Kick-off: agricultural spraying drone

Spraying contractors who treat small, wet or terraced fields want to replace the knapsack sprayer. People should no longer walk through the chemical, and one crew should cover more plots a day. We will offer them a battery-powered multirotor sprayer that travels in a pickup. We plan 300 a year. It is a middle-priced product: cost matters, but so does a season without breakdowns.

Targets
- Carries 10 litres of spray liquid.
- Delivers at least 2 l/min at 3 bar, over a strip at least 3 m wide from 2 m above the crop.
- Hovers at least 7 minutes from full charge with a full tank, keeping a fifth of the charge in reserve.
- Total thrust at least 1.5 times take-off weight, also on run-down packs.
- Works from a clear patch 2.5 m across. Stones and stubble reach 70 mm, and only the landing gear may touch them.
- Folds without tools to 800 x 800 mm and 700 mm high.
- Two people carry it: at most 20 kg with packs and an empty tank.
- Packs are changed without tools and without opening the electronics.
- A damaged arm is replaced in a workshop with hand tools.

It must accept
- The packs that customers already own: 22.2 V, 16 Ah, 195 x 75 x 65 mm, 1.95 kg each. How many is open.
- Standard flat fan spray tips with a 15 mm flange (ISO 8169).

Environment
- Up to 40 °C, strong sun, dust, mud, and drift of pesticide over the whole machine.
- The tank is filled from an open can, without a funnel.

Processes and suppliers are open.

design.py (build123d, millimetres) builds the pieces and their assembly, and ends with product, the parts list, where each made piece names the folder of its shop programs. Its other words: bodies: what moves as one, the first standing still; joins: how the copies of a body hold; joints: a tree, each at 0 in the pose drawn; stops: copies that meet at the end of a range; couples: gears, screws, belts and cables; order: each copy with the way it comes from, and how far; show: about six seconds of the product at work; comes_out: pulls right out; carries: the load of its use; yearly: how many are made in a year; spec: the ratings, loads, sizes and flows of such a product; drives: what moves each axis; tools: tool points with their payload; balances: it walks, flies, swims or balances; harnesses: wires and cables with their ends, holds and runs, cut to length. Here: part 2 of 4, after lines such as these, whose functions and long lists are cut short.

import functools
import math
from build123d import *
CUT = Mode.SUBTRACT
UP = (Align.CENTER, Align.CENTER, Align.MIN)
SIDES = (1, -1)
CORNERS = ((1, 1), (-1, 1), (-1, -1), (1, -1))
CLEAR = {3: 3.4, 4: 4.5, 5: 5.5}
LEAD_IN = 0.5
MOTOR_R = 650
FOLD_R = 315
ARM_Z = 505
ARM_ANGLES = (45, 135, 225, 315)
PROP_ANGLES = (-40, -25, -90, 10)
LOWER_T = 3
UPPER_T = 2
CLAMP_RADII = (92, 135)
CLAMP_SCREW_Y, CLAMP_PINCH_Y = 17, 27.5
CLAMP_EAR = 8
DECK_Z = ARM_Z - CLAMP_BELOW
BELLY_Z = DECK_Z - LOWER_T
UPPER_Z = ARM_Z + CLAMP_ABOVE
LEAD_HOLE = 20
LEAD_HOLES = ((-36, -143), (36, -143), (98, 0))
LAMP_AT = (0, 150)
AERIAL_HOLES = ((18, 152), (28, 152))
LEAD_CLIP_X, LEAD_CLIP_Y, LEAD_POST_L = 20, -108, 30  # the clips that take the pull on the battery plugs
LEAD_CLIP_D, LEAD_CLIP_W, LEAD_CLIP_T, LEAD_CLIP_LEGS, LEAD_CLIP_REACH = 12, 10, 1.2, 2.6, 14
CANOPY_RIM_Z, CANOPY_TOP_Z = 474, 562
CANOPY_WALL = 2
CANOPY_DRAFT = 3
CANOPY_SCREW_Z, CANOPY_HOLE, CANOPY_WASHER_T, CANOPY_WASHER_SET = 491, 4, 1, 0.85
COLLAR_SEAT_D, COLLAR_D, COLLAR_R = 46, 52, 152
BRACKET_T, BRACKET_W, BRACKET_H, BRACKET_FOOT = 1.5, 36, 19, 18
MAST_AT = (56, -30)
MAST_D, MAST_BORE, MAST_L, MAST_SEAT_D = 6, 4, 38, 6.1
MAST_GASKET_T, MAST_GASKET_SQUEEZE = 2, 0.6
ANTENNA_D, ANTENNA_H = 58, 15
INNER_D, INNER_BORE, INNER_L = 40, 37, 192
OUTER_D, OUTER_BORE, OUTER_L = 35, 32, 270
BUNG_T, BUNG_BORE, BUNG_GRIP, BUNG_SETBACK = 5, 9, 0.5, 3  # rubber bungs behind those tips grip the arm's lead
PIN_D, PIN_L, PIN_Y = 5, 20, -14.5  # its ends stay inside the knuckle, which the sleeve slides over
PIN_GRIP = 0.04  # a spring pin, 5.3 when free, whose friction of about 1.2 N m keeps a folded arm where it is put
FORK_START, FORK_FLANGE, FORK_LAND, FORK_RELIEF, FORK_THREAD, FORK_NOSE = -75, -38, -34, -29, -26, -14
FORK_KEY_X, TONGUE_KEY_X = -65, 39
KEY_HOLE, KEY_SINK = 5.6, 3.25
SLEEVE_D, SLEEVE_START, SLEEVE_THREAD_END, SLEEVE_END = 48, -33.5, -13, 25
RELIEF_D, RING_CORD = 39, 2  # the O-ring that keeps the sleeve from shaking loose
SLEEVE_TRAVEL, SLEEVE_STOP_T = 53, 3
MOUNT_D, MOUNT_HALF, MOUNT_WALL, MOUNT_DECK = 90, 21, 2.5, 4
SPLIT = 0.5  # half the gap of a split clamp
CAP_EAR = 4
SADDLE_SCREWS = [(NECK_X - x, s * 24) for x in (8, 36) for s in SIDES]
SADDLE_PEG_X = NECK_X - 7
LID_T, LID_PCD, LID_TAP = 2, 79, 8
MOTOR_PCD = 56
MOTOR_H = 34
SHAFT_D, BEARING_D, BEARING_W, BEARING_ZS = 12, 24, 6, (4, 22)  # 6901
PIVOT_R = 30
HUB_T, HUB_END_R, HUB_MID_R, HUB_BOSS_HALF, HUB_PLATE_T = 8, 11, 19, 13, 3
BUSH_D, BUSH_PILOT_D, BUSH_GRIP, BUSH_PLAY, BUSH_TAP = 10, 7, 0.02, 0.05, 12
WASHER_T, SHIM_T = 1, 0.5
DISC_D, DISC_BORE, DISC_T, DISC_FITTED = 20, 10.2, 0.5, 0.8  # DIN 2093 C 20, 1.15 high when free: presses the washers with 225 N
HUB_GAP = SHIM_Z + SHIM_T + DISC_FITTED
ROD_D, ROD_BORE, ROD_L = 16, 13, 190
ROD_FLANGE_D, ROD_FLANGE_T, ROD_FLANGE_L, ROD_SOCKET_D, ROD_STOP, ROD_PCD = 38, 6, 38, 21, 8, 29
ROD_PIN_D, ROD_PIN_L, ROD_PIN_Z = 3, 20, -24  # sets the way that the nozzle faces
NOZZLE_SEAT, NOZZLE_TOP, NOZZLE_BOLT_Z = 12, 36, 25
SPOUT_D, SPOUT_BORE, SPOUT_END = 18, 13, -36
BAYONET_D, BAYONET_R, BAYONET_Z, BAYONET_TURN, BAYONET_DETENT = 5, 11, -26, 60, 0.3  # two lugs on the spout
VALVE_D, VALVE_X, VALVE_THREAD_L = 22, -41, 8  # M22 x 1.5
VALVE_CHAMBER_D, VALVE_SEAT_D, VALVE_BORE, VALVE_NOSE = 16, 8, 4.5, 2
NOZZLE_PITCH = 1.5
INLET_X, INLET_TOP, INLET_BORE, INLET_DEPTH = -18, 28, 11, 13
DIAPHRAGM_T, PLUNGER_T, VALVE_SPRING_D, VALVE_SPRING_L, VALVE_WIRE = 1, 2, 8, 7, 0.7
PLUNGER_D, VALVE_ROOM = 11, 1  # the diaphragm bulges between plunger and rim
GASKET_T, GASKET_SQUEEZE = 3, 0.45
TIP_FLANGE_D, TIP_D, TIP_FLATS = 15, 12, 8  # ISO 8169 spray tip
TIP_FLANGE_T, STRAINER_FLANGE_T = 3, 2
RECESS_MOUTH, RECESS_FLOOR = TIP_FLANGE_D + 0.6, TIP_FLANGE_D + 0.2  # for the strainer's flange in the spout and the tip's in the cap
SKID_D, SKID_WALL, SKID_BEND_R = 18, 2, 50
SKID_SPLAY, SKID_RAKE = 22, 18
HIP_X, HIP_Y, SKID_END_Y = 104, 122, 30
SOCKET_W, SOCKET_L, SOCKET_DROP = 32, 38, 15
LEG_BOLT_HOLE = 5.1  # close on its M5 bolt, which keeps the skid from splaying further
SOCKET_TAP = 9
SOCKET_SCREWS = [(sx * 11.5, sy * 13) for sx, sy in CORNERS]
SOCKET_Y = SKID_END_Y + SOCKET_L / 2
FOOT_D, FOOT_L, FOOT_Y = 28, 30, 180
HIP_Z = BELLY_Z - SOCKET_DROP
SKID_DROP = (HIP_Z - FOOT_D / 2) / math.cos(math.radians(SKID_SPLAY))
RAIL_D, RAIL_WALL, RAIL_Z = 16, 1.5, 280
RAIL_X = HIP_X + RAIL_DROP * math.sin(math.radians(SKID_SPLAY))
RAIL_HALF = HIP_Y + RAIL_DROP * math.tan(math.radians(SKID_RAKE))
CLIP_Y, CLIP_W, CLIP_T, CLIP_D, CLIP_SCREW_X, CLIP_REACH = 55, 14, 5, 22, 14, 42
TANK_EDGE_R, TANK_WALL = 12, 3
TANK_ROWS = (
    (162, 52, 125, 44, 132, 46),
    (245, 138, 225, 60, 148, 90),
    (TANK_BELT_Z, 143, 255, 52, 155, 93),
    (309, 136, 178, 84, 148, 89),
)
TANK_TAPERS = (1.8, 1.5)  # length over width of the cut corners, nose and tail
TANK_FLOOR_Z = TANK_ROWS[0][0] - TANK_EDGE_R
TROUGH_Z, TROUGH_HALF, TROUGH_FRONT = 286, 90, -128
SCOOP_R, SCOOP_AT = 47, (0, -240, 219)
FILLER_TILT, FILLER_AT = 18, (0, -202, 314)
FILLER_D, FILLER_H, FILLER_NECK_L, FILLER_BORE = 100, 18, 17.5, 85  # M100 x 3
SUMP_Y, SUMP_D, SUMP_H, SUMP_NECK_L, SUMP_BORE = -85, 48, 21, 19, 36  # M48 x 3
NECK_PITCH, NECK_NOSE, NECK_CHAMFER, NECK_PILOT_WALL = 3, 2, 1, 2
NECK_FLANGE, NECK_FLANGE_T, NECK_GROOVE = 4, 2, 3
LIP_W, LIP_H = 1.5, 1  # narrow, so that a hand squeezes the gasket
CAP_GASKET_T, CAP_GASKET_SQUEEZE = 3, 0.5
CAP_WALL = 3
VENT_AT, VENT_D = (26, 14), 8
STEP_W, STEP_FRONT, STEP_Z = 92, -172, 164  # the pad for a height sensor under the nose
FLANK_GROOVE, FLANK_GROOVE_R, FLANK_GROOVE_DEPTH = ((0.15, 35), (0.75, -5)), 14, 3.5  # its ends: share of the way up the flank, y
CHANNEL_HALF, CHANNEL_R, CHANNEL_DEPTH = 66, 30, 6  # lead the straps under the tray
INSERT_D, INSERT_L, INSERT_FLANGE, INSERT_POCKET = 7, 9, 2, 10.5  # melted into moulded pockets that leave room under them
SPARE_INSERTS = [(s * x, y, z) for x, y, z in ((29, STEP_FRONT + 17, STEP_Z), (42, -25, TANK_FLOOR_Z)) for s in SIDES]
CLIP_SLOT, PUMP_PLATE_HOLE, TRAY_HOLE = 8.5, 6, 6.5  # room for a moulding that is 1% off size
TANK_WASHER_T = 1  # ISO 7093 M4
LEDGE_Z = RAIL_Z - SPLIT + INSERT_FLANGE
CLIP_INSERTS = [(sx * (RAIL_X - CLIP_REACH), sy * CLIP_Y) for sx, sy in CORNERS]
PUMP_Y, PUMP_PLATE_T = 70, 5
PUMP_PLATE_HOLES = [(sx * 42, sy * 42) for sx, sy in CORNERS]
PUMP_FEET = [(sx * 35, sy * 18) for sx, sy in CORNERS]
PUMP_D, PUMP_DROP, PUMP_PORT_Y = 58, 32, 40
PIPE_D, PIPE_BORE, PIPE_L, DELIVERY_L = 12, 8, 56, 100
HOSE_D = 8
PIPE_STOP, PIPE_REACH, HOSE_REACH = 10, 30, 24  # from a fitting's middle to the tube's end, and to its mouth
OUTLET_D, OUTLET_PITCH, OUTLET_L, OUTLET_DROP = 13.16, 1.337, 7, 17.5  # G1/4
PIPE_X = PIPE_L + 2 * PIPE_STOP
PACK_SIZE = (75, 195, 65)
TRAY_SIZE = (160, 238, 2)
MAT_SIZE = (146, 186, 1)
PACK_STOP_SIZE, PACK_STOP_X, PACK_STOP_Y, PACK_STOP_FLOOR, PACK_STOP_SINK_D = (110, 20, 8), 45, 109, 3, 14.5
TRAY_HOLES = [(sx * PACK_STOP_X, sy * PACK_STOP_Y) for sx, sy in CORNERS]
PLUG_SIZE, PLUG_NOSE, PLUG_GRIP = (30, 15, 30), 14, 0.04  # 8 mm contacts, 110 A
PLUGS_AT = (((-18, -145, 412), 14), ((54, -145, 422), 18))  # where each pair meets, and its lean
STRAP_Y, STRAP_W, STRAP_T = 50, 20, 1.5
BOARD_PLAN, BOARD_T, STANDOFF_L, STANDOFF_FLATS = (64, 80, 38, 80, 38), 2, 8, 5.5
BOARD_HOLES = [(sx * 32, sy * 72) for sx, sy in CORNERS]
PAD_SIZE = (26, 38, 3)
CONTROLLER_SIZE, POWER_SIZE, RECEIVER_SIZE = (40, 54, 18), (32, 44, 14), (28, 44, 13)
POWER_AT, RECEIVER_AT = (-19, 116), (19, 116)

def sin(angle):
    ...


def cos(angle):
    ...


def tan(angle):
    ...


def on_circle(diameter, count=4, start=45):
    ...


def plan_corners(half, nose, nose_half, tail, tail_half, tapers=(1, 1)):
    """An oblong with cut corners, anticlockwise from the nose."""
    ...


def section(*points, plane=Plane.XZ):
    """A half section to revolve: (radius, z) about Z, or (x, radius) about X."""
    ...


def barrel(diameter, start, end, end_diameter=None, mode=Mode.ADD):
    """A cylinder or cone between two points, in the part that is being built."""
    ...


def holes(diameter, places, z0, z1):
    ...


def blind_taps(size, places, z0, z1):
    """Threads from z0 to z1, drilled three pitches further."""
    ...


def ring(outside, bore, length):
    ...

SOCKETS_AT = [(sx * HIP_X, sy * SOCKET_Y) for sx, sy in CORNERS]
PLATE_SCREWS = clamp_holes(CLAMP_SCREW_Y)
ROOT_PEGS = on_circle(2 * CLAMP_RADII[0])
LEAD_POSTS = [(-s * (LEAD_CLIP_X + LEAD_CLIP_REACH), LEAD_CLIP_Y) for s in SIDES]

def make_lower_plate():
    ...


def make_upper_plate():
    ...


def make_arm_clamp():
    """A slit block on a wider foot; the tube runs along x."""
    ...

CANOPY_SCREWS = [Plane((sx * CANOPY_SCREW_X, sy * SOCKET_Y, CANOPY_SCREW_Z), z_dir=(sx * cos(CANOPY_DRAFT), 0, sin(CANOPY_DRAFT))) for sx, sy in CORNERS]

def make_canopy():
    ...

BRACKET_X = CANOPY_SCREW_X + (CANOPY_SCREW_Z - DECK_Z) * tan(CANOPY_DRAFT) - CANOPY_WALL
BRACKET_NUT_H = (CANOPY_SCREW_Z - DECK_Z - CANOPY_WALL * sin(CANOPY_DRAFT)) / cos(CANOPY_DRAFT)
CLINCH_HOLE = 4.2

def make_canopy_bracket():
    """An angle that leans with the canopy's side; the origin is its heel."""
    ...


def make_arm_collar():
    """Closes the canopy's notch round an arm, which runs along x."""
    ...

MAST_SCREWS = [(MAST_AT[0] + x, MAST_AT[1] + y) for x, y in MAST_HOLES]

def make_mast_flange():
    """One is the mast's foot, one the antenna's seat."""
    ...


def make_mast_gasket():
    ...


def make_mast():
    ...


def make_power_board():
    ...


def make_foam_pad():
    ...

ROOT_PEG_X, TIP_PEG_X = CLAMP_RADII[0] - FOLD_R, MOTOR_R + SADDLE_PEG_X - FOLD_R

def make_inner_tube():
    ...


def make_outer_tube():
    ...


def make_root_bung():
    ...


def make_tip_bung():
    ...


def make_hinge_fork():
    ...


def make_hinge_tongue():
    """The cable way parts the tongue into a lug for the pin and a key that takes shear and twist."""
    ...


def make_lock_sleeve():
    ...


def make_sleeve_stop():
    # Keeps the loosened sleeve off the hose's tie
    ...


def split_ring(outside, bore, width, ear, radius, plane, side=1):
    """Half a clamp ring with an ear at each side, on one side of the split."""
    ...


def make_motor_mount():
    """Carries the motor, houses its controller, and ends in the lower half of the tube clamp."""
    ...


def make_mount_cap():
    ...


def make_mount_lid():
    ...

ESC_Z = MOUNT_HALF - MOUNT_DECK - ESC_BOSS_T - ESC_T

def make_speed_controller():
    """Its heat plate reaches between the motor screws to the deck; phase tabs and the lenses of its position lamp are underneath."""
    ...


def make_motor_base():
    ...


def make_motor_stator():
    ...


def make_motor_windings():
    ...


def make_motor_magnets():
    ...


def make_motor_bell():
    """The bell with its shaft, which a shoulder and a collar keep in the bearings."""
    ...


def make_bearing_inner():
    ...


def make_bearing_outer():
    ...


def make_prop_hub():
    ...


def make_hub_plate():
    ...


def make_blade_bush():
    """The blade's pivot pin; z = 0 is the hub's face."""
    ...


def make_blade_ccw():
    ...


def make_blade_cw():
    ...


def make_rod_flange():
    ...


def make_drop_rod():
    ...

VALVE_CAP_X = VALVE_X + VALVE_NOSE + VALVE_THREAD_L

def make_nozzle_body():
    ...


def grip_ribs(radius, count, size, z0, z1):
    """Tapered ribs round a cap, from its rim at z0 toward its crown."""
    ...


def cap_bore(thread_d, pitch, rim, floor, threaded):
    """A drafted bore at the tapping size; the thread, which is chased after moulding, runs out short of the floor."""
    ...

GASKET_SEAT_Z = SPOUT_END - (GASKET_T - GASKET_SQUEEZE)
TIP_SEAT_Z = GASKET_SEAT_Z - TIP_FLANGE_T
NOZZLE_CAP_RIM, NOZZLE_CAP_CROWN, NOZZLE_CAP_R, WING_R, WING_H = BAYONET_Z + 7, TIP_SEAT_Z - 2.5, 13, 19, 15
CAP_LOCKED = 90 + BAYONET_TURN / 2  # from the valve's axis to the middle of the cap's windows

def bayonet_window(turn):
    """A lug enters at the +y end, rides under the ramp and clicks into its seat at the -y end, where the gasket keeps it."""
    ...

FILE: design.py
def nozzle_cap_cup():
    """The slot in its crown takes the tip's flats, so that the fan lies across the line of flight whenever the cap is locked."""
    with BuildPart() as cup:
        revolve(section((0, NOZZLE_CAP_CROWN), (NOZZLE_CAP_R - 1.5, NOZZLE_CAP_CROWN), (NOZZLE_CAP_R - 0.5, NOZZLE_CAP_CROWN + 1), (NOZZLE_CAP_R, NOZZLE_CAP_RIM), (0, NOZZLE_CAP_RIM)))
        with BuildSketch(Plane.XY.offset(NOZZLE_CAP_RIM)):
            SlotOverall(2 * WING_R, 3.6, rotation=90)
        extrude(amount=-WING_H, taper=1.5)
        barrel(SPOUT_D + 0.65, (0, 0, NOZZLE_CAP_RIM), (0, 0, GASKET_SEAT_Z), SPOUT_D + 0.2, CUT)
        barrel(RECESS_MOUTH, (0, 0, GASKET_SEAT_Z), (0, 0, TIP_SEAT_Z), RECESS_FLOOR, CUT)
        with BuildSketch(Plane.XY.offset(NOZZLE_CAP_RIM)):
            Rectangle(2 * BAYONET_R + 0.8, BAYONET_D + 0.6, rotation=BAYONET_TURN / 2)
        extrude(amount=BAYONET_Z - NOZZLE_CAP_RIM, taper=1, mode=CUT)
        with BuildSketch(Plane.XY.offset(NOZZLE_CAP_CROWN)):
            Circle(TIP_D / 2 + 0.25)
            Rectangle(TIP_FLANGE_D, TIP_FLATS + 0.2, rotation=-CAP_LOCKED, mode=Mode.INTERSECT)
        extrude(amount=TIP_SEAT_Z - NOZZLE_CAP_CROWN, mode=CUT)
    return cup.part


def make_nozzle_cap():
    with BuildPart() as cap:
        add(nozzle_cap_cup())
        for turn in (0, 180):
            add(bayonet_window(turn), mode=CUT)
    return cap.part


VALVE_RIM_X = VALVE_X - 0.8 * DIAPHRAGM_T  # the cap squeezes the diaphragm's rim by a fifth
VALVE_SPRING_X = VALVE_X - DIAPHRAGM_T - PLUNGER_T - VALVE_SPRING_L


def make_valve_cap(threaded=True):
    """Stands on its mouth; z runs away from the nozzle."""
    step, seat = VALVE_CAP_X - VALVE_RIM_X, VALVE_CAP_X - VALVE_SPRING_X
    with BuildPart() as cap:
        revolve(section((0, 0), (13.5, 0), (13.2, step + 3), (8.6, step + 3), (8.4, seat + 1.5), (7.4, seat + 2.5), (0, seat + 2.5)))
        grip_ribs(13.2, 8, 3, 0, step + 1.5)
        cap_bore(VALVE_D, NOZZLE_PITCH, 0, step, threaded)
        barrel(VALVE_CHAMBER_D, (0, 0, step), (0, 0, step + VALVE_ROOM), VALVE_CHAMBER_D - 0.4, CUT)
        barrel(PLUNGER_D + 0.5, (0, 0, step), (0, 0, seat), PLUNGER_D + 0.3, CUT)
        holes(1.5, [(0, 0)], seat, seat + 2.5)  # vents the spring's room
    return cap.part


PLUNGER_PROFILE = ((PLUNGER_D / 2, 0), (PLUNGER_D / 2, PLUNGER_T), (3.1, PLUNGER_T), (3.1, PLUNGER_T + 4.5), (2.6, PLUNGER_T + 5))


def make_valve_plunger():
    with BuildPart() as plunger:
        revolve(section((0, 0), *PLUNGER_PROFILE, (0, PLUNGER_PROFILE[-1][1])))
    return plunger.part


def make_valve_spring():
    return ring(VALVE_SPRING_D, VALVE_SPRING_D - 2 * VALVE_WIRE, VALVE_SPRING_L)


def make_diaphragm():
    with BuildPart() as disc:
        Cylinder((VALVE_D - NOZZLE_PITCH) / 2 - 0.1, DIAPHRAGM_T, align=UP)
    return disc.part


def make_nozzle_gasket():
    return ring(SPOUT_D + 0.5, 12, GASKET_T)  # seals the tip's flange to the spout's rim, and is tight in the cap


def make_tip_strainer():
    with BuildPart() as strainer:
        revolve(section((4, 0), (TIP_FLANGE_D / 2, 0), (TIP_FLANGE_D / 2, STRAINER_FLANGE_T), (5, STRAINER_FLANGE_T), (5, 26), (0, 26), (0, 25), (4, 25)))
        with Locations((0, 0, 14)):
            for angle in (0, 60, 120):
                Box(12, 2.5, 18, rotation=(0, 0, angle), mode=CUT)  # windows
    return strainer.part


def make_spray_tip():
    with BuildPart() as tip:
        revolve(section((0.6, -9), (3.5, -9), (TIP_D / 2, -6), (TIP_D / 2, 0), (TIP_FLANGE_D / 2, 0), (TIP_FLANGE_D / 2, TIP_FLANGE_T), (2.8, TIP_FLANGE_T), (2.8, -3), (0.6, -6)))
        with Locations(*[(0, s * (TIP_FLATS + TIP_D) / 2, 0) for s in SIDES]):
            Box(TIP_D, TIP_D, 9, align=(Align.CENTER, Align.CENTER, Align.MAX), mode=CUT)
        extrude(section((-1, -9), (1, -9), (0, -6.5), plane=Plane.YZ), 7, both=True, mode=CUT)
    return tip.part


CARTRIDGE_PROUD = 3


def make_hose_cartridge():
    with BuildPart() as cartridge:
        revolve(section((3, -INLET_DEPTH), ((INLET_BORE - 0.25) / 2, -INLET_DEPTH), (INLET_BORE / 2, 0), (7, 0), (7, CARTRIDGE_PROUD), (HOSE_D / 2, CARTRIDGE_PROUD), (HOSE_D / 2, 1 - INLET_DEPTH), (3, 1 - INLET_DEPTH)))
    return cartridge.part


# ---- Skids, upright in the YZ plane with their ends on z = 0

SKID_HALF = ((SKID_END_Y, 0), (HIP_Y, 0), (HIP_Y + SKID_DROP * tan(SKID_RAKE), -SKID_DROP))
SKID_CORNERS = (*SKID_HALF, *[(-y, z) for y, z in reversed(SKID_HALF)])
SKID_BOLT_WAY = Vector(cos(SKID_SPLAY), 0, -sin(SKID_SPLAY))  # level once the skid is splayed
SKID_BOLTS = [(Vector(0, s * y, z), hole) for y, z, hole in ((SOCKET_Y, 0, LEG_BOLT_HOLE), (FOOT_Y, -SKID_DROP, CLEAR[4])) for s in SIDES]


def make_skid_loop():
    with BuildPart() as loop:
        with BuildLine(Plane.YZ):
            FilletPolyline(*SKID_CORNERS, radius=SKID_BEND_R)
        with BuildSketch(Plane.XZ.offset(-SKID_END_Y)):
            Circle(SKID_D / 2)
            Circle(SKID_D / 2 - SKID_WALL, mode=CUT)
        sweep()
        for at, hole in SKID_BOLTS:
            barrel(hole, at - SKID_BOLT_WAY * SKID_D, at + SKID_BOLT_WAY * SKID_D, mode=CUT)
    return loop.part


RAIL_VENT = 3


def make_skid_rail():
    """Coped to both legs, and vented for welding."""
    with BuildPart() as rail:
        barrel(RAIL_D, (0, -RAIL_HALF, 0), (0, RAIL_HALF, 0))
        barrel(RAIL_D - 2 * RAIL_WALL, (0, -RAIL_HALF, 0), (0, RAIL_HALF, 0), mode=CUT)
        for s in SIDES:
            with Locations(Pos(0, s * RAIL_HALF, 0) * Rot(s * SKID_RAKE, 0, 0)):
                Cylinder(SKID_D / 2, 3 * RAIL_D, mode=CUT)
        holes(RAIL_VENT, [(0, 0)], 0, -RAIL_D)
    return rail.part


def make_leg_socket():
    """Hangs under the lower plate; the skid's end runs along y through the origin."""
    with BuildPart() as socket:
        with BuildSketch(Plane.XZ) as outline:
            with Locations((0, SOCKET_DROP)):
                Rectangle(SOCKET_W, SOCKET_DROP + 12, align=(Align.CENTER, Align.MAX))
            fillet(outline.vertices().group_by(Axis.Y)[0], 7)
            Circle(SKID_D / 2 + 0.1, mode=CUT)
        extrude(amount=SOCKET_L / 2, both=True)
        chamfer(socket.edges().filter_by(GeomType.CIRCLE).filter_by(lambda e: e.is_closed), LEAD_IN)
        barrel(LEG_BOLT_HOLE, (-SOCKET_W, 0, 0), (SOCKET_W, 0, 0), mode=CUT)
        blind_taps(3, SOCKET_SCREWS, SOCKET_DROP, SOCKET_DROP - SOCKET_TAP)
    return socket.part


FOOT_SEAT_X = 12


def make_foot_shell():
    with BuildPart() as shell:
        barrel(FOOT_D, (0, -FOOT_L / 2, 0), (0, FOOT_L / 2, 0))
        fillet(shell.edges().filter_by(GeomType.CIRCLE), 3)
        barrel(SKID_D, (0, -FOOT_L, 0), (0, FOOT_L, 0), mode=CUT)
        split(bisect_by=Plane.YZ)
        barrel(CLEAR[4], (0, 0, 0), (FOOT_D, 0, 0), mode=CUT)
        barrel(12, (FOOT_SEAT_X, 0, 0), (FOOT_D, 0, 0), mode=CUT)
    return shell.part


CLIP_SCREWS = [(s * CLIP_SCREW_X, 0) for s in SIDES]


def make_tank_clip():
    """Hangs under the rail; the tank stands on its tab."""
    with BuildPart() as clip:
        extrude(split_ring(CLIP_D, RAIL_D, 2 * CLIP_SCREW_X + 8, CLIP_T, 3.2, Plane.XZ, -1), CLIP_W / 2, both=True)
        with Locations((-CLIP_SCREW_X, 0, -SPLIT)):
            Box(CLIP_REACH + 7 - CLIP_SCREW_X, CLIP_W, CLIP_T, align=(Align.MAX, Align.CENTER, Align.MAX))
        holes(3, CLIP_SCREWS, 0, -CLIP_D)
        with BuildSketch(), Locations((-CLIP_REACH, 0)):
            SlotOverall(CLIP_SLOT, CLEAR[4])
        extrude(amount=-CLIP_D, mode=CUT)
    return clip.part


CLIP_CAP_EAR = 4


def make_clip_cap():
    with BuildPart() as cap:
        extrude(split_ring(CLIP_D - 1, RAIL_D, 2 * CLIP_SCREW_X + 8, CLIP_CAP_EAR, 2.1, Plane.XZ), CLIP_W / 2, both=True)
        holes(CLEAR[3], CLIP_SCREWS, 0, CLIP_D)
    return cap.part


# ---- Tank

FILLER = Pos(FILLER_AT) * Rot(FILLER_TILT, 0, 0) * Pos(0, 0, FILLER_H)  # the lip of each neck, z outward
SUMP = Pos(0, SUMP_Y, TANK_FLOOR_Z - SUMP_H) * Rot(180, 0, 0)
FLIP = Rot(180, 0, 0)
INSERTS = [
    *[Pos(x, y, LEDGE_Z) * FLIP for x, y in CLIP_INSERTS],
    *[Pos(x, PUMP_Y + y, TANK_FLOOR_Z) * FLIP for x, y in PUMP_PLATE_HOLES],
    *[Pos(x, y, TROUGH_Z) for x, y in TRAY_HOLES],
    *[Pos(at) * FLIP for at in SPARE_INSERTS],
]


def recess(width, length, depth, radius, grow):
    """A drafted hollow with round corners that opens upward from z = 0, made larger all round by grow."""
    with BuildPart() as hollow:
        with BuildSketch(Plane.XY.offset(-grow)):
            Rectangle(width + 2 * grow, length + 2 * grow)
        extrude(amount=depth, taper=-3)
        fillet(hollow.edges().filter_by(lambda e: e.center().Z < depth - grow - 1), radius + grow)
    return hollow.part


def scoop(radius):
    """A hand hold: a dome that widens downward."""
    with BuildPart() as hollow:
        with BuildSketch(Plane.XZ.rotated((0, 0, -90))):
            with BuildLine():
                dome = CenterArc((0, 0), radius, 10, 80)
                foot = dome @ 0 + (80 * tan(10), -80)
                Polyline(dome @ 0, foot, (0, foot.Y), dome @ 1)
            make_face()
        revolve()
    return hollow.part


def groove(start, end, radius):
    """A round bar with ball ends."""
    way = Vector(end) - Vector(start)
    with BuildPart() as bar:
        with BuildSketch(Plane.XZ):
            SlotCenterToCenter(way.length, 2 * radius)
            split(bisect_by=Plane.ZX)
        revolve(axis=Axis.X)
    return Plane(Vector(start) + way / 2, x_dir=way, z_dir=way.cross(Vector(0, 0, 1)).cross(way)) * bar.part


def strap_channel(radius):
    with BuildPart() as channel:
        add(groove((-CHANNEL_HALF, 0, 0), (CHANNEL_HALF, 0, 0), radius))
        Box(2 * (TROUGH_HALF - 3), 3 * radius, 3 * radius, mode=Mode.INTERSECT)
    return channel.part


def over_flank(side, share, y, height):
    """A point at a height over the lowest facet of the tank's side."""
    low, high = (Vector(side * half, y, z) for z, half, *_ in TANK_ROWS[:2])
    return low + (high - low) * share + Vector(0, side, 0).cross(high - low).normalized() * (TANK_EDGE_R + height)


def neck_seat(thread_d, neck_l, wall):
    """The low cone that a neck's flange is welded to."""
    top = thread_d + 2 * NECK_FLANGE + 2 - 2 * wall * tan(30)
    with BuildPart() as seat:
        barrel(top, (0, 0, -neck_l - wall), (0, 0, -neck_l - wall - 17), top + 34 * tan(30))
    return seat.part


def insert_boss(wall):
    with BuildPart() as boss:
        barrel(INSERT_D + 2 * wall, (0, 0, 0), (0, 0, -INSERT_POCKET - wall))
        if wall:
            fillet(boss.edges().sort_by(Axis.Z)[0], wall)
    return boss.part


@functools.cache
def tank_body(wall=0):
    """The tank's outside, or with a wall the room inside it."""
    trough = Pos(0, TROUGH_FRONT + 200, TROUGH_Z) * recess(2 * TROUGH_HALF, 400, 60, 7, wall)  # the packs slide in from the tail
    ledges = [Pos(x + math.copysign(16, x), y, LEDGE_Z) * FLIP * recess(60, 32, 110, 6, wall) for x, y in CLIP_INSERTS]
    hand_hold = Pos(SCOOP_AT) * scoop(SCOOP_R + wall)
    flanks = [groove(*[over_flank(s, *end, FLANK_GROOVE_R - FLANK_GROOVE_DEPTH) for end in FLANK_GROOVE], FLANK_GROOVE_R + wall) for s in SIDES]
    channels = [Pos(0, s * STRAP_Y, TROUGH_Z + CHANNEL_R - CHANNEL_DEPTH) * strap_channel(CHANNEL_R + wall) for s in SIDES]
    step = Pos(0, STEP_FRONT + 25, STEP_Z) * recess(STEP_W, 50, 40, 7, -wall)
    with BuildPart() as body:
        ConvexPolyhedron([(x, y, z) for z, *sizes in TANK_ROWS for x, y in plan_corners(*sizes, TANK_TAPERS)])
        offset(amount=TANK_EDGE_R - wall, kind=Kind.ARC)
        for hollow, blend in ((trough, 6), *[(hollow, 6) for hollow in ledges + flanks + channels], (hand_hold, TANK_EDGE_R)):
            add(hollow, mode=CUT)
            fillet(body.edges(Select.NEW), blend - wall)
        add(step)
        fillet(body.edges(Select.NEW), 4 + wall)
        add(FILLER * neck_seat(FILLER_D, FILLER_NECK_L, wall))
        add(SUMP * neck_seat(SUMP_D, SUMP_NECK_L, wall))
        with Locations(*INSERTS):
            add(insert_boss(wall), mode=CUT)
    return body.part


TANK_OPENINGS = [(lip * Pos(0, 0, -length), bore + 2 * NECK_PILOT_WALL) for lip, length, bore in ((FILLER, FILLER_NECK_L, FILLER_BORE), (SUMP, SUMP_NECK_L, SUMP_BORE))]


def make_tank():
    with BuildPart() as tank:
        add(tank_body())
        add(tank_body(TANK_WALL), mode=CUT)
        for seat, diameter in TANK_OPENINGS:
            with Locations(seat):
                Cylinder(diameter / 2, 4 * TANK_WALL, mode=CUT)
    return tank.part


NECK_RELIEF = 1.5 * NECK_PITCH


def neck(thread_d, length, bore):
    # A flanged spin-weld fitting, driven by its own thread. A neck moulded with the tank would take split rings besides the mould's two halves
    crest, root, pilot, shoulder = thread_d / 2, (thread_d - NECK_RELIEF) / 2, bore / 2 + NECK_PILOT_WALL, NECK_FLANGE_T - length
    nose = ((root, 0), (root, -NECK_NOSE), (crest, -NECK_NOSE - NECK_CHAMFER))
    flange = ((root, shoulder), (crest + NECK_FLANGE, shoulder), (crest + NECK_FLANGE, -length), (pilot, -length), (pilot, -length - TANK_WALL))
    outside = (*nose, (crest, shoulder + NECK_GROOVE), (root, shoulder + NECK_GROOVE), *flange)
    with BuildPart() as part:
        revolve(section((bore / 2, -LIP_H), (root - LIP_W, -LIP_H), (root - LIP_W, 0), *outside, (bore / 2, -length - TANK_WALL)))
    return part.part


def make_filler_neck():
    return neck(FILLER_D, FILLER_NECK_L, FILLER_BORE)


def make_sump_neck():
    return neck(SUMP_D, SUMP_NECK_L, SUMP_BORE)


def screw_cap(thread_d, depth, ribs, threaded):
    """A ribbed cap, open downward, with the inside of its crown on z = 0."""
    radius = thread_d / 2 + CAP_WALL
    with BuildPart() as cap:
        barrel(2 * radius + 0.6, (0, 0, -depth), (0, 0, CAP_WALL), 2 * radius - 0.4)
        fillet(cap.edges().sort_by(Axis.Z)[-1], 2.5)
        grip_ribs(radius, ribs, 3.4, -depth, -1)
        cap_bore(thread_d, NECK_PITCH, -depth, 0, threaded)
    return cap.part


FILLER_CAP_DEPTH, SUMP_CAP_DEPTH = 15, 16.5


def make_filler_cap(threaded=True):
    with BuildPart() as cap:
        add(screw_cap(FILLER_D, FILLER_CAP_DEPTH, 24, threaded))
        holes(VENT_D, [VENT_AT], 0, CAP_WALL)
    return cap.part


OUTLET_BOSS = 1.5
OUTLET_FACE = OUTLET_L - OUTLET_BOSS


def make_sump_cap(threaded=True):
    with BuildPart() as cap:
        add(screw_cap(SUMP_D, SUMP_CAP_DEPTH, 12, threaded))
        barrel(18.4, (0, 0, 0), (0, 0, -OUTLET_BOSS), 18)
        barrel(18.4, (0, 0, CAP_WALL), (0, 0, OUTLET_FACE), 18)
        holes(OUTLET_D, [(0, 0)], -OUTLET_BOSS, OUTLET_FACE)
    return cap.part


def make_filler_gasket():
    return ring(FILLER_D - NECK_PITCH + 0.5, FILLER_BORE, CAP_GASKET_T)  # oversize, so that it stays in the cap


def make_sump_gasket():
    return ring(SUMP_D - NECK_PITCH - 0.3, SUMP_BORE, CAP_GASKET_T)


BASKET_T = 0.6
FILLER_CAP = FILLER * Pos(0, 0, CAP_GASKET_T - CAP_GASKET_SQUEEZE)


def make_filler_strainer():
    rim, top = (FILLER_D - NECK_RELIEF) / 2 - LIP_W - 0.5, FILLER_BORE / 2 - 0.15
    with BuildPart() as basket:
        revolve(section((0, -28), (30, -28), (top, -4), (top, 0), (rim, 0), (rim, BASKET_T), (top - BASKET_T, BASKET_T), (top - BASKET_T, -4), (30 - BASKET_T, BASKET_T - 28), (0, BASKET_T - 28)))
        holes(9, [(0, 0), *on_circle(22, 6), *on_circle(44, 12)], -29, -27)
    return basket.part


def make_vent_valve():
    with BuildPart() as vent:
        revolve(section((1, -CAP_WALL - 3), (VENT_D / 2 - LEAD_IN, -CAP_WALL - 3), (VENT_D / 2 + 0.8, -CAP_WALL), (VENT_D / 2, -CAP_WALL), (VENT_D / 2, 0), (9, 0), (9, 3), (7, 5), (3, 5), (3, 8), (1, 8)))
    return vent.part


def make_tank_insert():
    with BuildPart() as insert:
        barrel(INSERT_D, (0, 0, -INSERT_L), (0, 0, 0))
        Cylinder(5.5, INSERT_FLANGE, align=UP)
        holes(4, [(0, 0)], 1 - INSERT_L, INSERT_FLANGE)
    return insert.part


# ---- Pump and plumbing


def make_pump_plate():
    with BuildPart() as plate:
        with BuildSketch():
            RectangleRounded(104, 100, 7)
            RectangleRounded(54, 80, 6, mode=CUT)
            with Locations(*[(s * 44.5, 0) for s in SIDES]):
                SlotOverall(60, 5, rotation=90, mode=CUT)
        extrude(amount=PUMP_PLATE_T)
        holes(PUMP_PLATE_HOLE, PUMP_PLATE_HOLES, 0, PUMP_PLATE_T)
        holes(4, PUMP_FEET, 0, PUMP_PLATE_T)
    return plate.part


PUMP_FOOT_T = 3


def make_pump_motor():
    """Can, stator and crank case about the shaft, which runs along y; the foot is on top."""
    with BuildPart() as case:
        barrel(PUMP_D, (0, -50, 0), (0, 2, 0))
        fillet(case.edges().sort_by(Axis.Y)[0], 4)
        barrel(PUMP_D + 3, (0, 2, 0), (0, 8, 0))
        with Locations((0, 8, 10)):
            Box(50, 54, 34, align=(Align.CENTER, Align.MIN, Align.CENTER))
        with BuildSketch(Plane.XY.offset(PUMP_DROP)):
            RectangleRounded(82, 50, 6)
        extrude(amount=-PUMP_FOOT_T)
        with Locations((0, 0, PUMP_DROP - 8)):
            Box(24, 50, 8, align=UP)
        holes(CLEAR[4], PUMP_FEET, PUMP_DROP - PUMP_FOOT_T, PUMP_DROP)
        barrel(8.05, (0, -47, 0), (0, 58, 0), mode=CUT)
        barrel(31, (0, -40.1, 0), (0, -3.9, 0), mode=CUT)
        with Locations((0, PUMP_PORT_Y, 0)):
            Box(26, 20, 26, mode=CUT)
    return case.part


def make_pump_rotor():
    with BuildPart() as rotor:
        barrel(8, (0, -46, 0), (0, 57, 0))
        barrel(30, (0, -40, 0), (0, -4, 0))
        barrel(12, (0, PUMP_PORT_Y - 4, 0.8), (0, PUMP_PORT_Y + 4, 0.8))  # the eccentric that works the diaphragm
    return rotor.part


PUMP_Z = TANK_FLOOR_Z - INSERT_FLANGE - PUMP_PLATE_T - PUMP_DROP
SUMP_CAP = SUMP * Pos(0, 0, CAP_GASKET_T - CAP_GASKET_SQUEEZE)
PIPE_Z = SUMP_CAP.position.Z - OUTLET_FACE - OUTLET_DROP


def make_pump_head():
    port, stub = PIPE_Z - PUMP_Z, PIPE_X - PIPE_STOP
    with BuildPart() as head:
        with BuildSketch(Plane.XY.offset(-7)):
            with Locations((0, 35.5)):
                RectangleRounded(50, 53, 6)
        extrude(amount=-17)
        for s in SIDES:
            barrel(22, (s * 25, PUMP_PORT_Y, port - 3), (s * 38, PUMP_PORT_Y, port - 3))
            barrel(PIPE_D, (s * 38, PUMP_PORT_Y, port), (s * stub, PUMP_PORT_Y, port))
            barrel(8, (s * 28, PUMP_PORT_Y, port), (s * stub, PUMP_PORT_Y, port), mode=CUT)
        barrel(8, (-35, PUMP_PORT_Y, port - 6), (35, PUMP_PORT_Y, port - 6), mode=CUT)  # the valve chamber
        with Locations((0, 35.5, -25)), GridLocations(38, 20, 2, 3):
            Cylinder(2.7, 2)
    return head.part


def fitting(*ports):
    """A push-in fitting with a port for each (way, tube diameter)."""
    sizes = {PIPE_D: (21, PIPE_REACH), HOSE_D: (15, HOSE_REACH)}
    waist = max(d for _, d in ports) + 4
    with BuildPart() as body:
        Sphere(waist / 2 + 0.5)
        for way, d in ports:
            outside, reach = sizes[d]
            way = Vector(way)
            barrel(d + 3.5, way * 0, way * 9)
            barrel(outside, way * 8.8, way * (reach - 3))
            barrel(d + 2, way * (reach - 3), way * (reach - 1.8))
            barrel(outside - 1, way * (reach - 1.8), way * reach)
        Sphere(waist / 2 - 3, mode=CUT)
        for way, d in ports:
            barrel(d - 3, (0, 0, 0), Vector(way) * PIPE_STOP, mode=CUT)
            barrel(d, Vector(way) * PIPE_STOP, Vector(way) * PIPE_REACH, mode=CUT)
    return body.part


def make_elbow():
    return fitting(((1, 0, 0), PIPE_D), ((0, 1, 0), PIPE_D))


def make_main_tee():
    return fitting(((0, 1, 0), PIPE_D), ((1, 0, 0), HOSE_D), ((-1, 0, 0), HOSE_D))


def make_side_tee():
    return fitting(((0, 0, -1), HOSE_D), ((0, 1, 0), HOSE_D), ((0, -1, 0), HOSE_D))


def make_sump_elbow():
    with BuildPart() as elbow:
        add(fitting(((1, 0, 0), PIPE_D)))
        barrel(15, (0, 0, 4.6), (0, 0, OUTLET_DROP))
        with BuildSketch(Plane.XY.offset(OUTLET_DROP)):
            RegularPolygon(8.5, 6, major_radius=False)
        extrude(amount=-5.5)
        barrel(OUTLET_D, (0, 0, OUTLET_DROP), (0, 0, OUTLET_DROP + OUTLET_L))
        holes(8.4, [(0, 0)], 0, OUTLET_DROP + OUTLET_L)
    return elbow.part


METER_Y = (SUMP_Y + PUMP_Y + PUMP_PORT_Y) / 2
METER_STOP = METER_Y - SUMP_Y - PIPE_STOP - PIPE_L
METER_FACE = 17


def make_flow_meter():
    mouth = METER_STOP + PIPE_REACH - PIPE_STOP
    with BuildPart() as meter:
        barrel(19, (0, -mouth, 0), (0, mouth, 0))
        barrel(36, (-11, 0, 0), (METER_FACE, 0, 0))
        for y, z in on_circle(40):
            barrel(8, (3, y, z), (METER_FACE + 1, y, z))
        barrel(8, (0, -mouth, 0), (0, mouth, 0), mode=CUT)
        barrel(28, (-7, 0, 0), (7, 0, 0), mode=CUT)
        for s in SIDES:
            barrel(PIPE_D, (0, s * METER_STOP, 0), (0, s * mouth, 0), mode=CUT)
    return meter.part


def make_suction_pipe():
    return ring(PIPE_D, PIPE_BORE, PIPE_L)


def make_delivery_pipe():
    return ring(PIPE_D, PIPE_BORE, DELIVERY_L)


TEE_OFFSET = (RAIL_D + 15) / 2
TEE_DIP = 45  # below the level of the rail, so that the hoses run straight past the tank clips


def make_tee_tie():
    """A cable tie drawn round the rail, at the origin, and the tee beside it."""
    with BuildPart() as tie:
        with BuildSketch(Plane.XZ):
            for grow, mode in ((1.2, Mode.ADD), (0, CUT)):
                rail, tee = RAIL_D / 2 + grow, TEE_OFFSET - RAIL_D / 2 + grow
                Polygon((0, -rail), (TEE_OFFSET, -tee), (TEE_OFFSET, tee), (0, rail), align=None, mode=mode)
                Circle(rail, mode=mode)
                with Locations((TEE_OFFSET, 0)):
                    Circle(tee, mode=mode)
        extrude(amount=1.8, both=True)
        with Locations((TEE_OFFSET / 2, 0, RAIL_D / 2 + 0.3)):
            Box(6, 6, 4.5, align=UP)
    return tie.part


# ---- Battery and bought electronics


def make_battery_tray():
    width, length, thick = TRAY_SIZE
    with BuildPart() as tray:
        with BuildSketch():
            RectangleRounded(width, length, 12)
            with Locations(*[(sx * (PACK_SIZE[0] + 10), sy * STRAP_Y) for sx, sy in CORNERS]):
                RectangleRounded(20, STRAP_W + 8, 3.5, mode=CUT)
            with GridLocations(PACK_SIZE[0], 62, 2, 3):
                RectangleRounded(48, 42, 8, mode=CUT)
        extrude(amount=thick)
        holes(TRAY_HOLE, TRAY_HOLES, 0, thick)
    return tray.part


PACK_STOP_HOLES = [(s * PACK_STOP_X, 0) for s in SIDES]


def make_pack_stop():
    """One lies before the packs and one behind them; the tray's screws are sunk in them."""
    length, width, height = PACK_STOP_SIZE
    with BuildPart() as stop:
        with BuildSketch():
            RectangleRounded(length, width, 5)
        extrude(amount=height)
        chamfer(stop.edges().group_by(Axis.Z)[-1], LEAD_IN)
        holes(TRAY_HOLE, PACK_STOP_HOLES, 0, height)
        holes(PACK_STOP_SINK_D, PACK_STOP_HOLES, PACK_STOP_FLOOR, height)
    return stop.part


def make_battery_mat():
    """Keeps the strapped packs from sliding."""
    with BuildPart() as mat:
        with BuildSketch():
            RectangleRounded(*MAT_SIZE[:2], 8)
        extrude(amount=MAT_SIZE[2])
    return mat.part


PACK_EDGE_R = 4
PACK_BED = TRAY_SIZE[2] + MAT_SIZE[2]


def make_battery():
    with BuildPart() as pack:
        Box(*PACK_SIZE, align=UP)
        fillet(pack.edges(), PACK_EDGE_R)
    return pack.part


def make_battery_strap():
    """Drawn round both packs and the tray, whose underside is z = 0."""
    height = PACK_SIZE[2] + PACK_BED
    with BuildPart() as strap:
        with BuildSketch(Plane.XZ) as band:
            Rectangle(2 * PACK_SIZE[0], height, align=(Align.CENTER, Align.MIN))
            load = fillet(band.vertices().group_by(Axis.Y)[-1], PACK_EDGE_R)
            offset(amount=STRAP_T)
            add(load, mode=CUT)
        extrude(amount=STRAP_W / 2, both=True)
    return strap.part


def battery_plug(nose):
    """The wires leave at the top; a nose stands out below the mouth, or is sunk in it."""
    (width, depth, length), grip = PLUG_SIZE, PLUG_GRIP if nose else 0
    with BuildPart() as plug:
        with BuildSketch():
            RectangleRounded(width, depth, 4)
        extrude(amount=length)
        with Locations(*[(0, s * depth / 2, z) for s in SIDES for z in (length - 12, length - 8, length - 4)]):
            Box(width / 2, 1, 2, mode=CUT)
        with BuildSketch():
            RectangleRounded(width - 3 + grip, depth - 3 + grip, 2.5)
        extrude(amount=-PLUG_NOSE if nose else PLUG_NOSE, mode=Mode.ADD if nose else CUT)
    return plug.part


def make_supply_plug():
    return battery_plug(nose=False)


def make_pack_plug():
    return battery_plug(nose=True)


def gh_width(pins):
    return 1.25 * pins + 1.4  # JST GH socket


def module(size, sockets):
    """A cased unit with GH sockets at half height: (x, end, pins) each."""
    with BuildPart() as case:
        Box(*size, align=UP)
        fillet(case.edges().filter_by(Axis.Z), 3)
        chamfer(case.faces().sort_by(Axis.Z)[-1].edges(), 1)
        for x, end, pins in sockets:
            with Locations((x, end * size[1] / 2, size[2] / 2)):
                Box(gh_width(pins), 6.4, 4.4, mode=CUT)
    return case.part


CONTROLLER_SOCKETS = {"outputs": (-8, -1, 8), "antenna": (9, -1, 4), "power": (-9, 1, 4), "radio": (9, 1, 3)}
POWER_SOCKETS = {"controller": (7, -1, 4), "lamp": (0, 1, 3)}
RECEIVER_SOCKETS = {"controller": (-5, -1, 3)}
AERIAL_SOCKETS = [(x - RECEIVER_AT[0], RECEIVER_SIZE[1] / 2 - 4) for x, y in AERIAL_HOLES]  # U.FL


def make_flight_controller():
    return module(CONTROLLER_SIZE, CONTROLLER_SOCKETS.values())


def make_power_module():
    return module(POWER_SIZE, POWER_SOCKETS.values())


def make_receiver():
    with BuildPart() as receiver:
        add(module(RECEIVER_SIZE, RECEIVER_SOCKETS.values()))
        holes(4.5, AERIAL_SOCKETS, RECEIVER_SIZE[2] - 0.8, RECEIVER_SIZE[2])
    return receiver.part


def make_status_lamp():
    with BuildPart() as lamp:
        barrel(24, (0, 0, 0), (0, 0, -8))
        fillet(lamp.edges().sort_by(Axis.Z)[0], 4)
    return lamp.part


def make_antenna():
    with BuildPart() as puck:
        Cylinder(ANTENNA_D / 2, ANTENNA_H, align=UP)
        fillet(puck.edges().sort_by(Axis.Z)[-1], 8)
        fillet(puck.edges().sort_by(Axis.Z)[0], 2)
    return puck.part


# ---- Standard parts


def make_grommet(hole, bore, panel, outside):
    with BuildPart() as grommet:
        with Locations((0, 0, 1), (0, 0, -panel - 1)):
            Cylinder(outside / 2, 2)
        fillet(grommet.edges().filter_by(GeomType.CIRCLE), 0.8)
        barrel(hole, (0, 0, 0), (0, 0, -panel))
        holes(bore, [(0, 0)], 2, -panel - 2)
    return grommet.part


def hexagon(flats, z):
    with BuildSketch(Plane.XY.offset(z)) as outline:
        RegularPolygon(flats / 2, 6, major_radius=False)
    return outline.sketch


@functools.cache
def make_cap_screw(size, length):
    """ISO 4762."""
    head, key = {3: (5.5, 2.5), 4: (7, 3), 5: (8.5, 4)}[size]
    with BuildPart() as screw:
        revolve(section((0, -length), (0.38 * size, -length), (size / 2, 0.12 * size - length), (size / 2, 0), (head / 2, 0), (head / 2, 0.9 * size), (0.45 * head, size), (0, size)))
        extrude(hexagon(key, size), -0.55 * size, mode=CUT)
    return screw.part


@functools.cache
def make_button_screw(size, length):
    """ISO 7380."""
    key = {3: 2, 4: 2.5, 5: 3}[size]
    head = [(r * size, z * size) for r, z in ((0.95, 0), (0.95, 0.08), (0.86, 0.22), (0.66, 0.41), (0.42, 0.55), (0, 0.55))]
    with BuildPart() as screw:
        revolve(section((0, -length), (0.38 * size, -length), (size / 2, 0.12 * size - length), (size / 2, 0), *head))
        extrude(hexagon(key, 0.55 * size), -0.35 * size, mode=CUT)
    return screw.part


@functools.cache
def make_lock_nut(size):
    """ISO 10511."""
    flats, metal, height = {3: (5.5, 2.4, 4), 4: (7, 3.2, 5), 5: (8, 4.7, 6.2)}[size]
    with BuildPart() as nut:
        extrude(hexagon(flats, 0), metal)
        barrel(0.94 * flats, (0, 0, metal), (0, 0, height), 0.8 * flats)
        holes(size, [(0, 0)], 0, height)
    return nut.part


def make_clinch_nut():
    with BuildPart() as nut:
        revolve(section((1.5, -0.9), (CLINCH_HOLE / 2, -0.9), (CLINCH_HOLE / 2, 0), (3.15, 0), (3.15, 1.5), (1.5, 1.5)))
    return nut.part


def make_standoff(size, length, flats, depth):
    with BuildPart() as standoff:
        Cylinder(0.59 * flats, length, align=UP)
        chamfer(standoff.edges().filter_by(GeomType.CIRCLE), 0.08 * flats)
        with BuildSketch():
            RegularPolygon(flats / 2, 6, major_radius=False, rotation=30)
        extrude(amount=length, mode=Mode.INTERSECT)
        holes(size, [(0, 0)], 0, depth)
        holes(size, [(0, 0)], length - depth, length)
    return standoff.part


def make_lead_clip():
    """A P-clip that stands on its legs; the lead runs along y."""
    loop, bend, end = (LEAD_CLIP_D + LEAD_CLIP_T) / 2, 1 + LEAD_CLIP_T / 2, LEAD_CLIP_REACH + 5
    lower, middle, upper = LEAD_CLIP_T / 2, LEAD_CLIP_D / 2 + LEAD_CLIP_T, LEAD_CLIP_LEGS - LEAD_CLIP_T / 2
    fall = math.degrees(math.asin((middle - upper - bend) / (loop + bend)))
    knee = (loop + bend) * cos(fall)
    with BuildPart() as clip:
        with BuildLine(Plane.XZ):
            Line((end, lower), (0, lower))
            CenterArc((0, middle), loop, -90, -270 - fall)
            CenterArc((knee, upper + bend), bend, 180 - fall, 90 + fall)
            Line((knee, upper), (end, upper))
        with BuildSketch(Plane((end, 0, lower), x_dir=(0, 1, 0), z_dir=(-1, 0, 0))):
            Rectangle(LEAD_CLIP_W, LEAD_CLIP_T)
        sweep()
        holes(4.4, [(LEAD_CLIP_REACH, 0)], 0, LEAD_CLIP_LEGS)
        fillet(clip.edges().filter_by(Axis.Z).group_by(Axis.X)[-1], 4)
    return clip.part


def make_spring_pin(diameter, length):
    """ISO 8750, as it sits in its hole; its coils are drawn as one wall"""
    with BuildPart() as pin:
        Cylinder((diameter + PIN_GRIP) / 2, length)
        chamfer(pin.edges().filter_by(GeomType.CIRCLE), 0.08 * diameter)
        Cylinder(0.3 * diameter, length, mode=CUT)
    return pin.part


def make_sleeve_ring():
    with BuildPart() as o_ring:
        Torus((RELIEF_D + RING_CORD) / 2, RING_CORD / 2)
    return o_ring.part

def make_canopy_washer():
    return ring(8, 3.2, CANOPY_WASHER_T)


def make_blade_washer():
    return ring(20, 10.5, WASHER_T)


def make_blade_shim():
    return ring(16, BUSH_D, SHIM_T)


def make_blade_spring():
    with BuildPart() as spring:
        revolve(section((DISC_BORE / 2, 0), (DISC_D / 2, DISC_FITTED - DISC_T), (DISC_D / 2, DISC_FITTED), (DISC_BORE / 2, DISC_T)))
    return spring.part


def make_tank_washer():
    return ring(12, 4.3, TANK_WASHER_T)


# ---- Places


def facing(at, way):
    """A place at a point, with z along way."""
    return Plane(at, z_dir=way).location


ARMS = [Pos(0, 0, ARM_Z) * Rot(0, 0, angle) for angle in ARM_ANGLES]
CLAMPS = [arm * Pos(r, 0, 0) for arm in ARMS for r in CLAMP_RADII]
HINGES = [arm * Pos(FOLD_R, 0, 0) for arm in ARMS]
MOUNTS = [arm * Pos(MOTOR_R, 0, 0) for arm in ARMS]
MOTORS = [mount * Pos(0, 0, MOUNT_HALF) for mount in MOUNTS]
ROTORS = [motor * Rot(0, 0, prop - arm) for motor, prop, arm in zip(MOTORS, PROP_ANGLES, ARM_ANGLES)]
HUBS = [rotor * Pos(0, 0, MOTOR_H) for rotor in ROTORS]
ROOTS = [[hub * Rot(0, 0, turn) * Pos(PIVOT_R, 0, HUB_T) for turn in (0, 180)] for hub in HUBS]
LIDS = [mount * Pos(0, 0, -MOUNT_HALF - LID_T) for mount in MOUNTS]
RODS = [Pos(lid.position) * Rot(0, 0, 90 - 90 * sx) for lid, (sx, sy) in zip(LIDS, CORNERS)]
NOZZLES = [rod * Pos(0, 0, -ROD_STOP - ROD_L - NOZZLE_SEAT) for rod in RODS]
INWARD = Rot(0, -90, 0)
ROOT_BUNGS = [hinge * facing((ROOT_PEG_X + BUNG_SETBACK, 0, 0), (1, 0, 0)) for hinge in HINGES]
TIP_BUNGS = [hinge * Pos(TIP_PEG_X - BUNG_SETBACK, 0, 0) * INWARD for hinge in HINGES]
LEAD_CLIPS = [Pos(-s * LEAD_CLIP_X, LEAD_CLIP_Y, DECK_Z + LEAD_POST_L) * Rot(0, 0, 90 + 90 * s) for s in SIDES]
SKIDS = [Rot(0, 0, turn) * Pos(HIP_X, 0, HIP_Z) * Rot(0, -SKID_SPLAY, 0) for turn in (0, 180)]
SOCKETS = [Pos(x, y, HIP_Z) * Rot(0, 0, 0 if x > 0 else 180) for x, y in SOCKETS_AT]
FEET = [Pos(sx * (HIP_X + SKID_DROP * sin(SKID_SPLAY)), sy * FOOT_Y, FOOT_D / 2) * Rot(0, 0, 90 - 90 * sx) for sx, sy in CORNERS]
CLIPS = [Pos(sx * RAIL_X, sy * CLIP_Y, RAIL_Z) * Rot(0, 0, 90 - 90 * sx) for sx, sy in CORNERS]
BRACKETS = [Pos(sx * BRACKET_X, sy * SOCKET_Y, DECK_Z) * Rot(0, 0, 90 - 90 * sx) for sx, sy in CORNERS]
BRACKET_NUT = Rot(0, -CANOPY_DRAFT, 0) * Pos(-BRACKET_T, 0, BRACKET_NUT_H) * INWARD
BOARD_Z = DECK_Z + STANDOFF_L
CONTROLLER = Pos(0, 0, BOARD_Z + BOARD_T + PAD_SIZE[2])
POWER_MODULE = Pos(*POWER_AT, DECK_Z + PAD_SIZE[2])
RECEIVER = Pos(*RECEIVER_AT, DECK_Z + PAD_SIZE[2])
MAST = Pos(*MAST_AT, CANOPY_TOP_Z + MAST_GASKET_T - MAST_GASKET_SQUEEZE)
MAST_SEATS = [Pos(x, y, CANOPY_TOP_Z - CANOPY_WALL) * FLIP for x, y in MAST_SCREWS]
PUMP = Pos(0, PUMP_Y, PUMP_Z)
PORT_Y = PUMP_Y + PUMP_PORT_Y
MAIN_TEE = Pos(-PIPE_X, PORT_Y - DELIVERY_L - 2 * PIPE_STOP, PIPE_Z)
SIDE_TEES = [Pos(s * (RAIL_X + TEE_OFFSET * cos(TEE_DIP)), 0, RAIL_Z - TEE_OFFSET * sin(TEE_DIP)) for s in SIDES]
TRAY_Z = TROUGH_Z + INSERT_FLANGE
PACKS = [Pos(s * PACK_SIZE[0] / 2, 0, TRAY_Z + PACK_BED) for s in SIDES]
PLUGS = [Pos(at) * Rot(0, -lean, 0) for at, lean in PLUGS_AT]
CLIP_SEATS = [clip * Pos(-CLIP_REACH, 0, -SPLIT - CLIP_T) * FLIP for clip in CLIPS]
PUMP_PLATE_SEATS = [PUMP * Pos(x, y, PUMP_DROP) * FLIP for x, y in PUMP_PLATE_HOLES]
TRAY_SEATS = [Pos(x, y, TRAY_Z + TRAY_SIZE[2] + PACK_STOP_FLOOR) for x, y in TRAY_HOLES]
ON_WASHER = Pos(0, 0, TANK_WASHER_T)

if __name__ == "__main__":
    clamp, bracket, collar, pad, standoff, mast_flange = make_arm_clamp(), make_canopy_bracket(), make_arm_collar(), make_foam_pad(), make_standoff(3, STANDOFF_L, STANDOFF_FLATS, STANDOFF_L / 2), make_mast_flange()
    inner, outer, fork, tongue, sleeve, pin = make_inner_tube(), make_outer_tube(), make_hinge_fork(), make_hinge_tongue(), make_lock_sleeve(), make_spring_pin(PIN_D, PIN_L)
    mount, mount_cap, lid, esc = make_motor_mount(), make_mount_cap(), make_mount_lid(), make_speed_controller()
    base, stator, windings, magnets, bell = make_motor_base(), make_motor_stator(), make_motor_windings(), make_motor_magnets(), make_motor_bell()
    inner_ring, outer_ring, stop = make_bearing_inner(), make_bearing_outer(), make_sleeve_stop()
    hub, hub_plate, bush, washer, blade_ccw, blade_cw = make_prop_hub(), make_hub_plate(), make_blade_bush(), make_blade_washer(), make_blade_ccw(), make_blade_cw()
    rod_flange, rod, nozzle, nozzle_cap, valve_cap = make_rod_flange(), make_drop_rod(), make_nozzle_body(), make_nozzle_cap(), make_valve_cap()
    diaphragm, plunger, spring, cartridge = make_diaphragm(), make_valve_plunger(), make_valve_spring(), make_hose_cartridge()
    nozzle_gasket, strainer, tip = make_nozzle_gasket(), make_tip_strainer(), make_spray_tip()
    loop, rail, socket, shell, clip, clip_cap = make_skid_loop(), make_skid_rail(), make_leg_socket(), make_foot_shell(), make_tank_clip(), make_clip_cap()
    insert, elbow, pipe, side_tee, tie = make_tank_insert(), make_elbow(), make_suction_pipe(), make_side_tee(), make_tee_tie()
    pack, strap, clinch, grommet = make_battery(), make_battery_strap(), make_clinch_nut(), make_grommet(LEAD_HOLE, 15, LOWER_T, 25)
    post, lead_clip, root_bung, tip_bung, rod_pin = make_standoff(4, LEAD_POST_L, 7, 10), make_lead_clip(), make_root_bung(), make_tip_bung(), make_spring_pin(ROD_PIN_D, ROD_PIN_L)
    shim, disc, tank_washer, pack_stop, supply_plug, pack_plug = make_blade_shim(), make_blade_spring(), make_tank_washer(), make_pack_stop(), make_supply_plug(), make_pack_plug()
    assembly = Compound(children=[
        Pos(0, 0, BELLY_Z) * make_lower_plate(),  # Lower plate-1
        Pos(0, 0, UPPER_Z) * make_upper_plate(),  # Upper plate-1
        *[at * clamp for at in CLAMPS],  # Arm clamp
        *[at * Pos(0, CLAMP_PINCH_Y, CLAMP_EAR) * make_cap_screw(4, 16) for at in CLAMPS],  # Pinch screw
        *[Pos(x, y, BELLY_Z) * FLIP * make_button_screw(4, 10) for x, y in PLATE_SCREWS + LEAD_POSTS],  # Lower plate screw
        *[Pos(x, y, BELLY_Z) * FLIP * make_button_screw(4, 12) for x, y in ROOT_PEGS],  # Root peg screw
        *[Pos(x, y, UPPER_Z + UPPER_T) * make_button_screw(4, 8) for x, y in PLATE_SCREWS],  # Upper plate screw
        *[Pos(x, y, DECK_Z) * grommet for x, y in LEAD_HOLES],  # Lead grommet
        *[Pos(x, y, DECK_Z) * post for x, y in LEAD_POSTS],  # Lead post
        *[at * lead_clip for at in LEAD_CLIPS],  # Lead clip
        *[at * Pos(LEAD_CLIP_REACH, 0, LEAD_CLIP_LEGS) * make_button_screw(4, 10) for at in LEAD_CLIPS],  # Lead clip screw
        *[Pos(x, y, DECK_Z) * standoff for x, y in BOARD_HOLES],  # Standoff
        *[Pos(x, y, BELLY_Z) * FLIP * make_button_screw(3, 6) for x, y in BOARD_HOLES],  # Standoff screw
        Pos(0, 0, BOARD_Z) * make_power_board(),  # Power board-1
        *[Pos(x, y, BOARD_Z + BOARD_T) * make_button_screw(3, 6) for x, y in BOARD_HOLES],  # Board screw
        *[at * Pos(0, 0, -PAD_SIZE[2]) * pad for at in (CONTROLLER, POWER_MODULE, RECEIVER)],  # Foam pad
        CONTROLLER * make_flight_controller(),  # Flight controller-1
        POWER_MODULE * make_power_module(),  # Power module-1
        RECEIVER * make_receiver(),  # Receiver-1
        Pos(*LAMP_AT, BELLY_Z) * make_status_lamp(),  # Status lamp-1
        *[at * bracket for at in BRACKETS],  # Canopy bracket
        *[at * BRACKET_NUT * clinch for at in BRACKETS],  # Clinch nut
        Pos(0, 0, 0) * make_canopy(),  # Canopy-1
        *[at * make_canopy_washer() for at in [seat.location for seat in CANOPY_SCREWS] + MAST_SEATS],  # Canopy washer
        *[seat.location * Pos(0, 0, CANOPY_WASHER_SET) * make_button_screw(3, 8) for seat in CANOPY_SCREWS],  # Canopy screw
        Pos(*MAST_AT, CANOPY_TOP_Z) * make_mast_gasket(),  # Mast gasket-1
        *[at * mast_flange for at in (MAST, MAST * Pos(0, 0, MAST_L) * FLIP)],  # Mast flange
        MAST * make_mast(),  # Mast-1
        MAST * Pos(0, 0, MAST_L) * make_antenna(),  # Antenna-1
        *[at * Pos(0, 0, CANOPY_WASHER_SET) * make_button_screw(3, 8) for at in MAST_SEATS],  # Mast screw
        *[at * Pos(COLLAR_R, 0, 0) * collar for at in ARMS],  # Arm collar
        *[at * inner for at in HINGES],  # Inner tube
        *[at * root_bung for at in ROOT_BUNGS],  # Root bung
        *[at * fork for at in HINGES],  # Hinge fork
        *[at * facing((FORK_KEY_X, s * (INNER_D / 2 - KEY_SINK), 0), (0, s, 0)) * make_cap_screw(3, 4) for at in HINGES for s in SIDES],  # Fork screw
        *[at * Pos(0, PIN_Y, 0) * pin for at in HINGES],  # Hinge pin
        *[at * tongue for at in HINGES],  # Hinge tongue
        *[at * facing((TONGUE_KEY_X, s * (OUTER_D / 2 - KEY_SINK), 0), (0, s, 0)) * make_cap_screw(3, 4) for at in HINGES for s in SIDES],  # Tongue screw
        *[at * outer for at in HINGES],  # Outer tube
        *[at * tip_bung for at in TIP_BUNGS],  # Tip bung
        *[at * sleeve for at in HINGES],  # Lock sleeve
        *[at * Pos((FORK_RELIEF + FORK_THREAD) / 2, 0, 0) * INWARD * make_sleeve_ring() for at in HINGES],  # Sleeve ring
        *[at * facing((SLEEVE_END + SLEEVE_TRAVEL, 0, 0), (1, 0, 0)) * stop for at in HINGES],  # Sleeve stop
        *[at * mount for at in MOUNTS],  # Motor mount
        *[at * mount_cap for at in MOUNTS],  # Mount cap
        *[at * Pos(x, y, SPLIT + CAP_EAR) * make_cap_screw(3, 12) for at in MOUNTS for x, y in SADDLE_SCREWS],  # Mount screw
        *[at * Pos(SADDLE_PEG_X, 0, -MOUNT_HALF) * FLIP * make_button_screw(3, 6) for at in MOUNTS],  # Tip peg screw
        *[at * Pos(0, 0, ESC_Z) * esc for at in MOUNTS],  # Speed controller
        *[at * lid for at in LIDS],  # Mount lid
        *[at * Pos(x, y, 0) * FLIP * make_button_screw(3, 8) for at in LIDS for x, y in on_circle(LID_PCD)],  # Lid screw
        *[at * base for at in MOTORS],  # Motor base
        *[at * stator for at in MOTORS],  # Motor stator
        *[at * windings for at in MOTORS],  # Motor windings
        *[at * magnets for at in ROTORS],  # Motor magnets
        *[at * bell for at in ROTORS],  # Motor bell
        *[at * Pos(0, 0, z) * outer_ring for at in MOTORS for z in BEARING_ZS],  # Bearing outer ring
        *[at * Pos(0, 0, z) * inner_ring for at in MOTORS for z in BEARING_ZS],  # Bearing inner ring
        *[at * Pos(x, y, -MOUNT_DECK) * FLIP * make_cap_screw(4, 10) for at in MOTORS for x, y in on_circle(MOTOR_PCD)],  # Motor screw
        *[at * hub for at in HUBS],  # Propeller hub
        *[at * Pos(0, 0, HUB_T + HUB_GAP) * hub_plate for at in HUBS],  # Hub plate
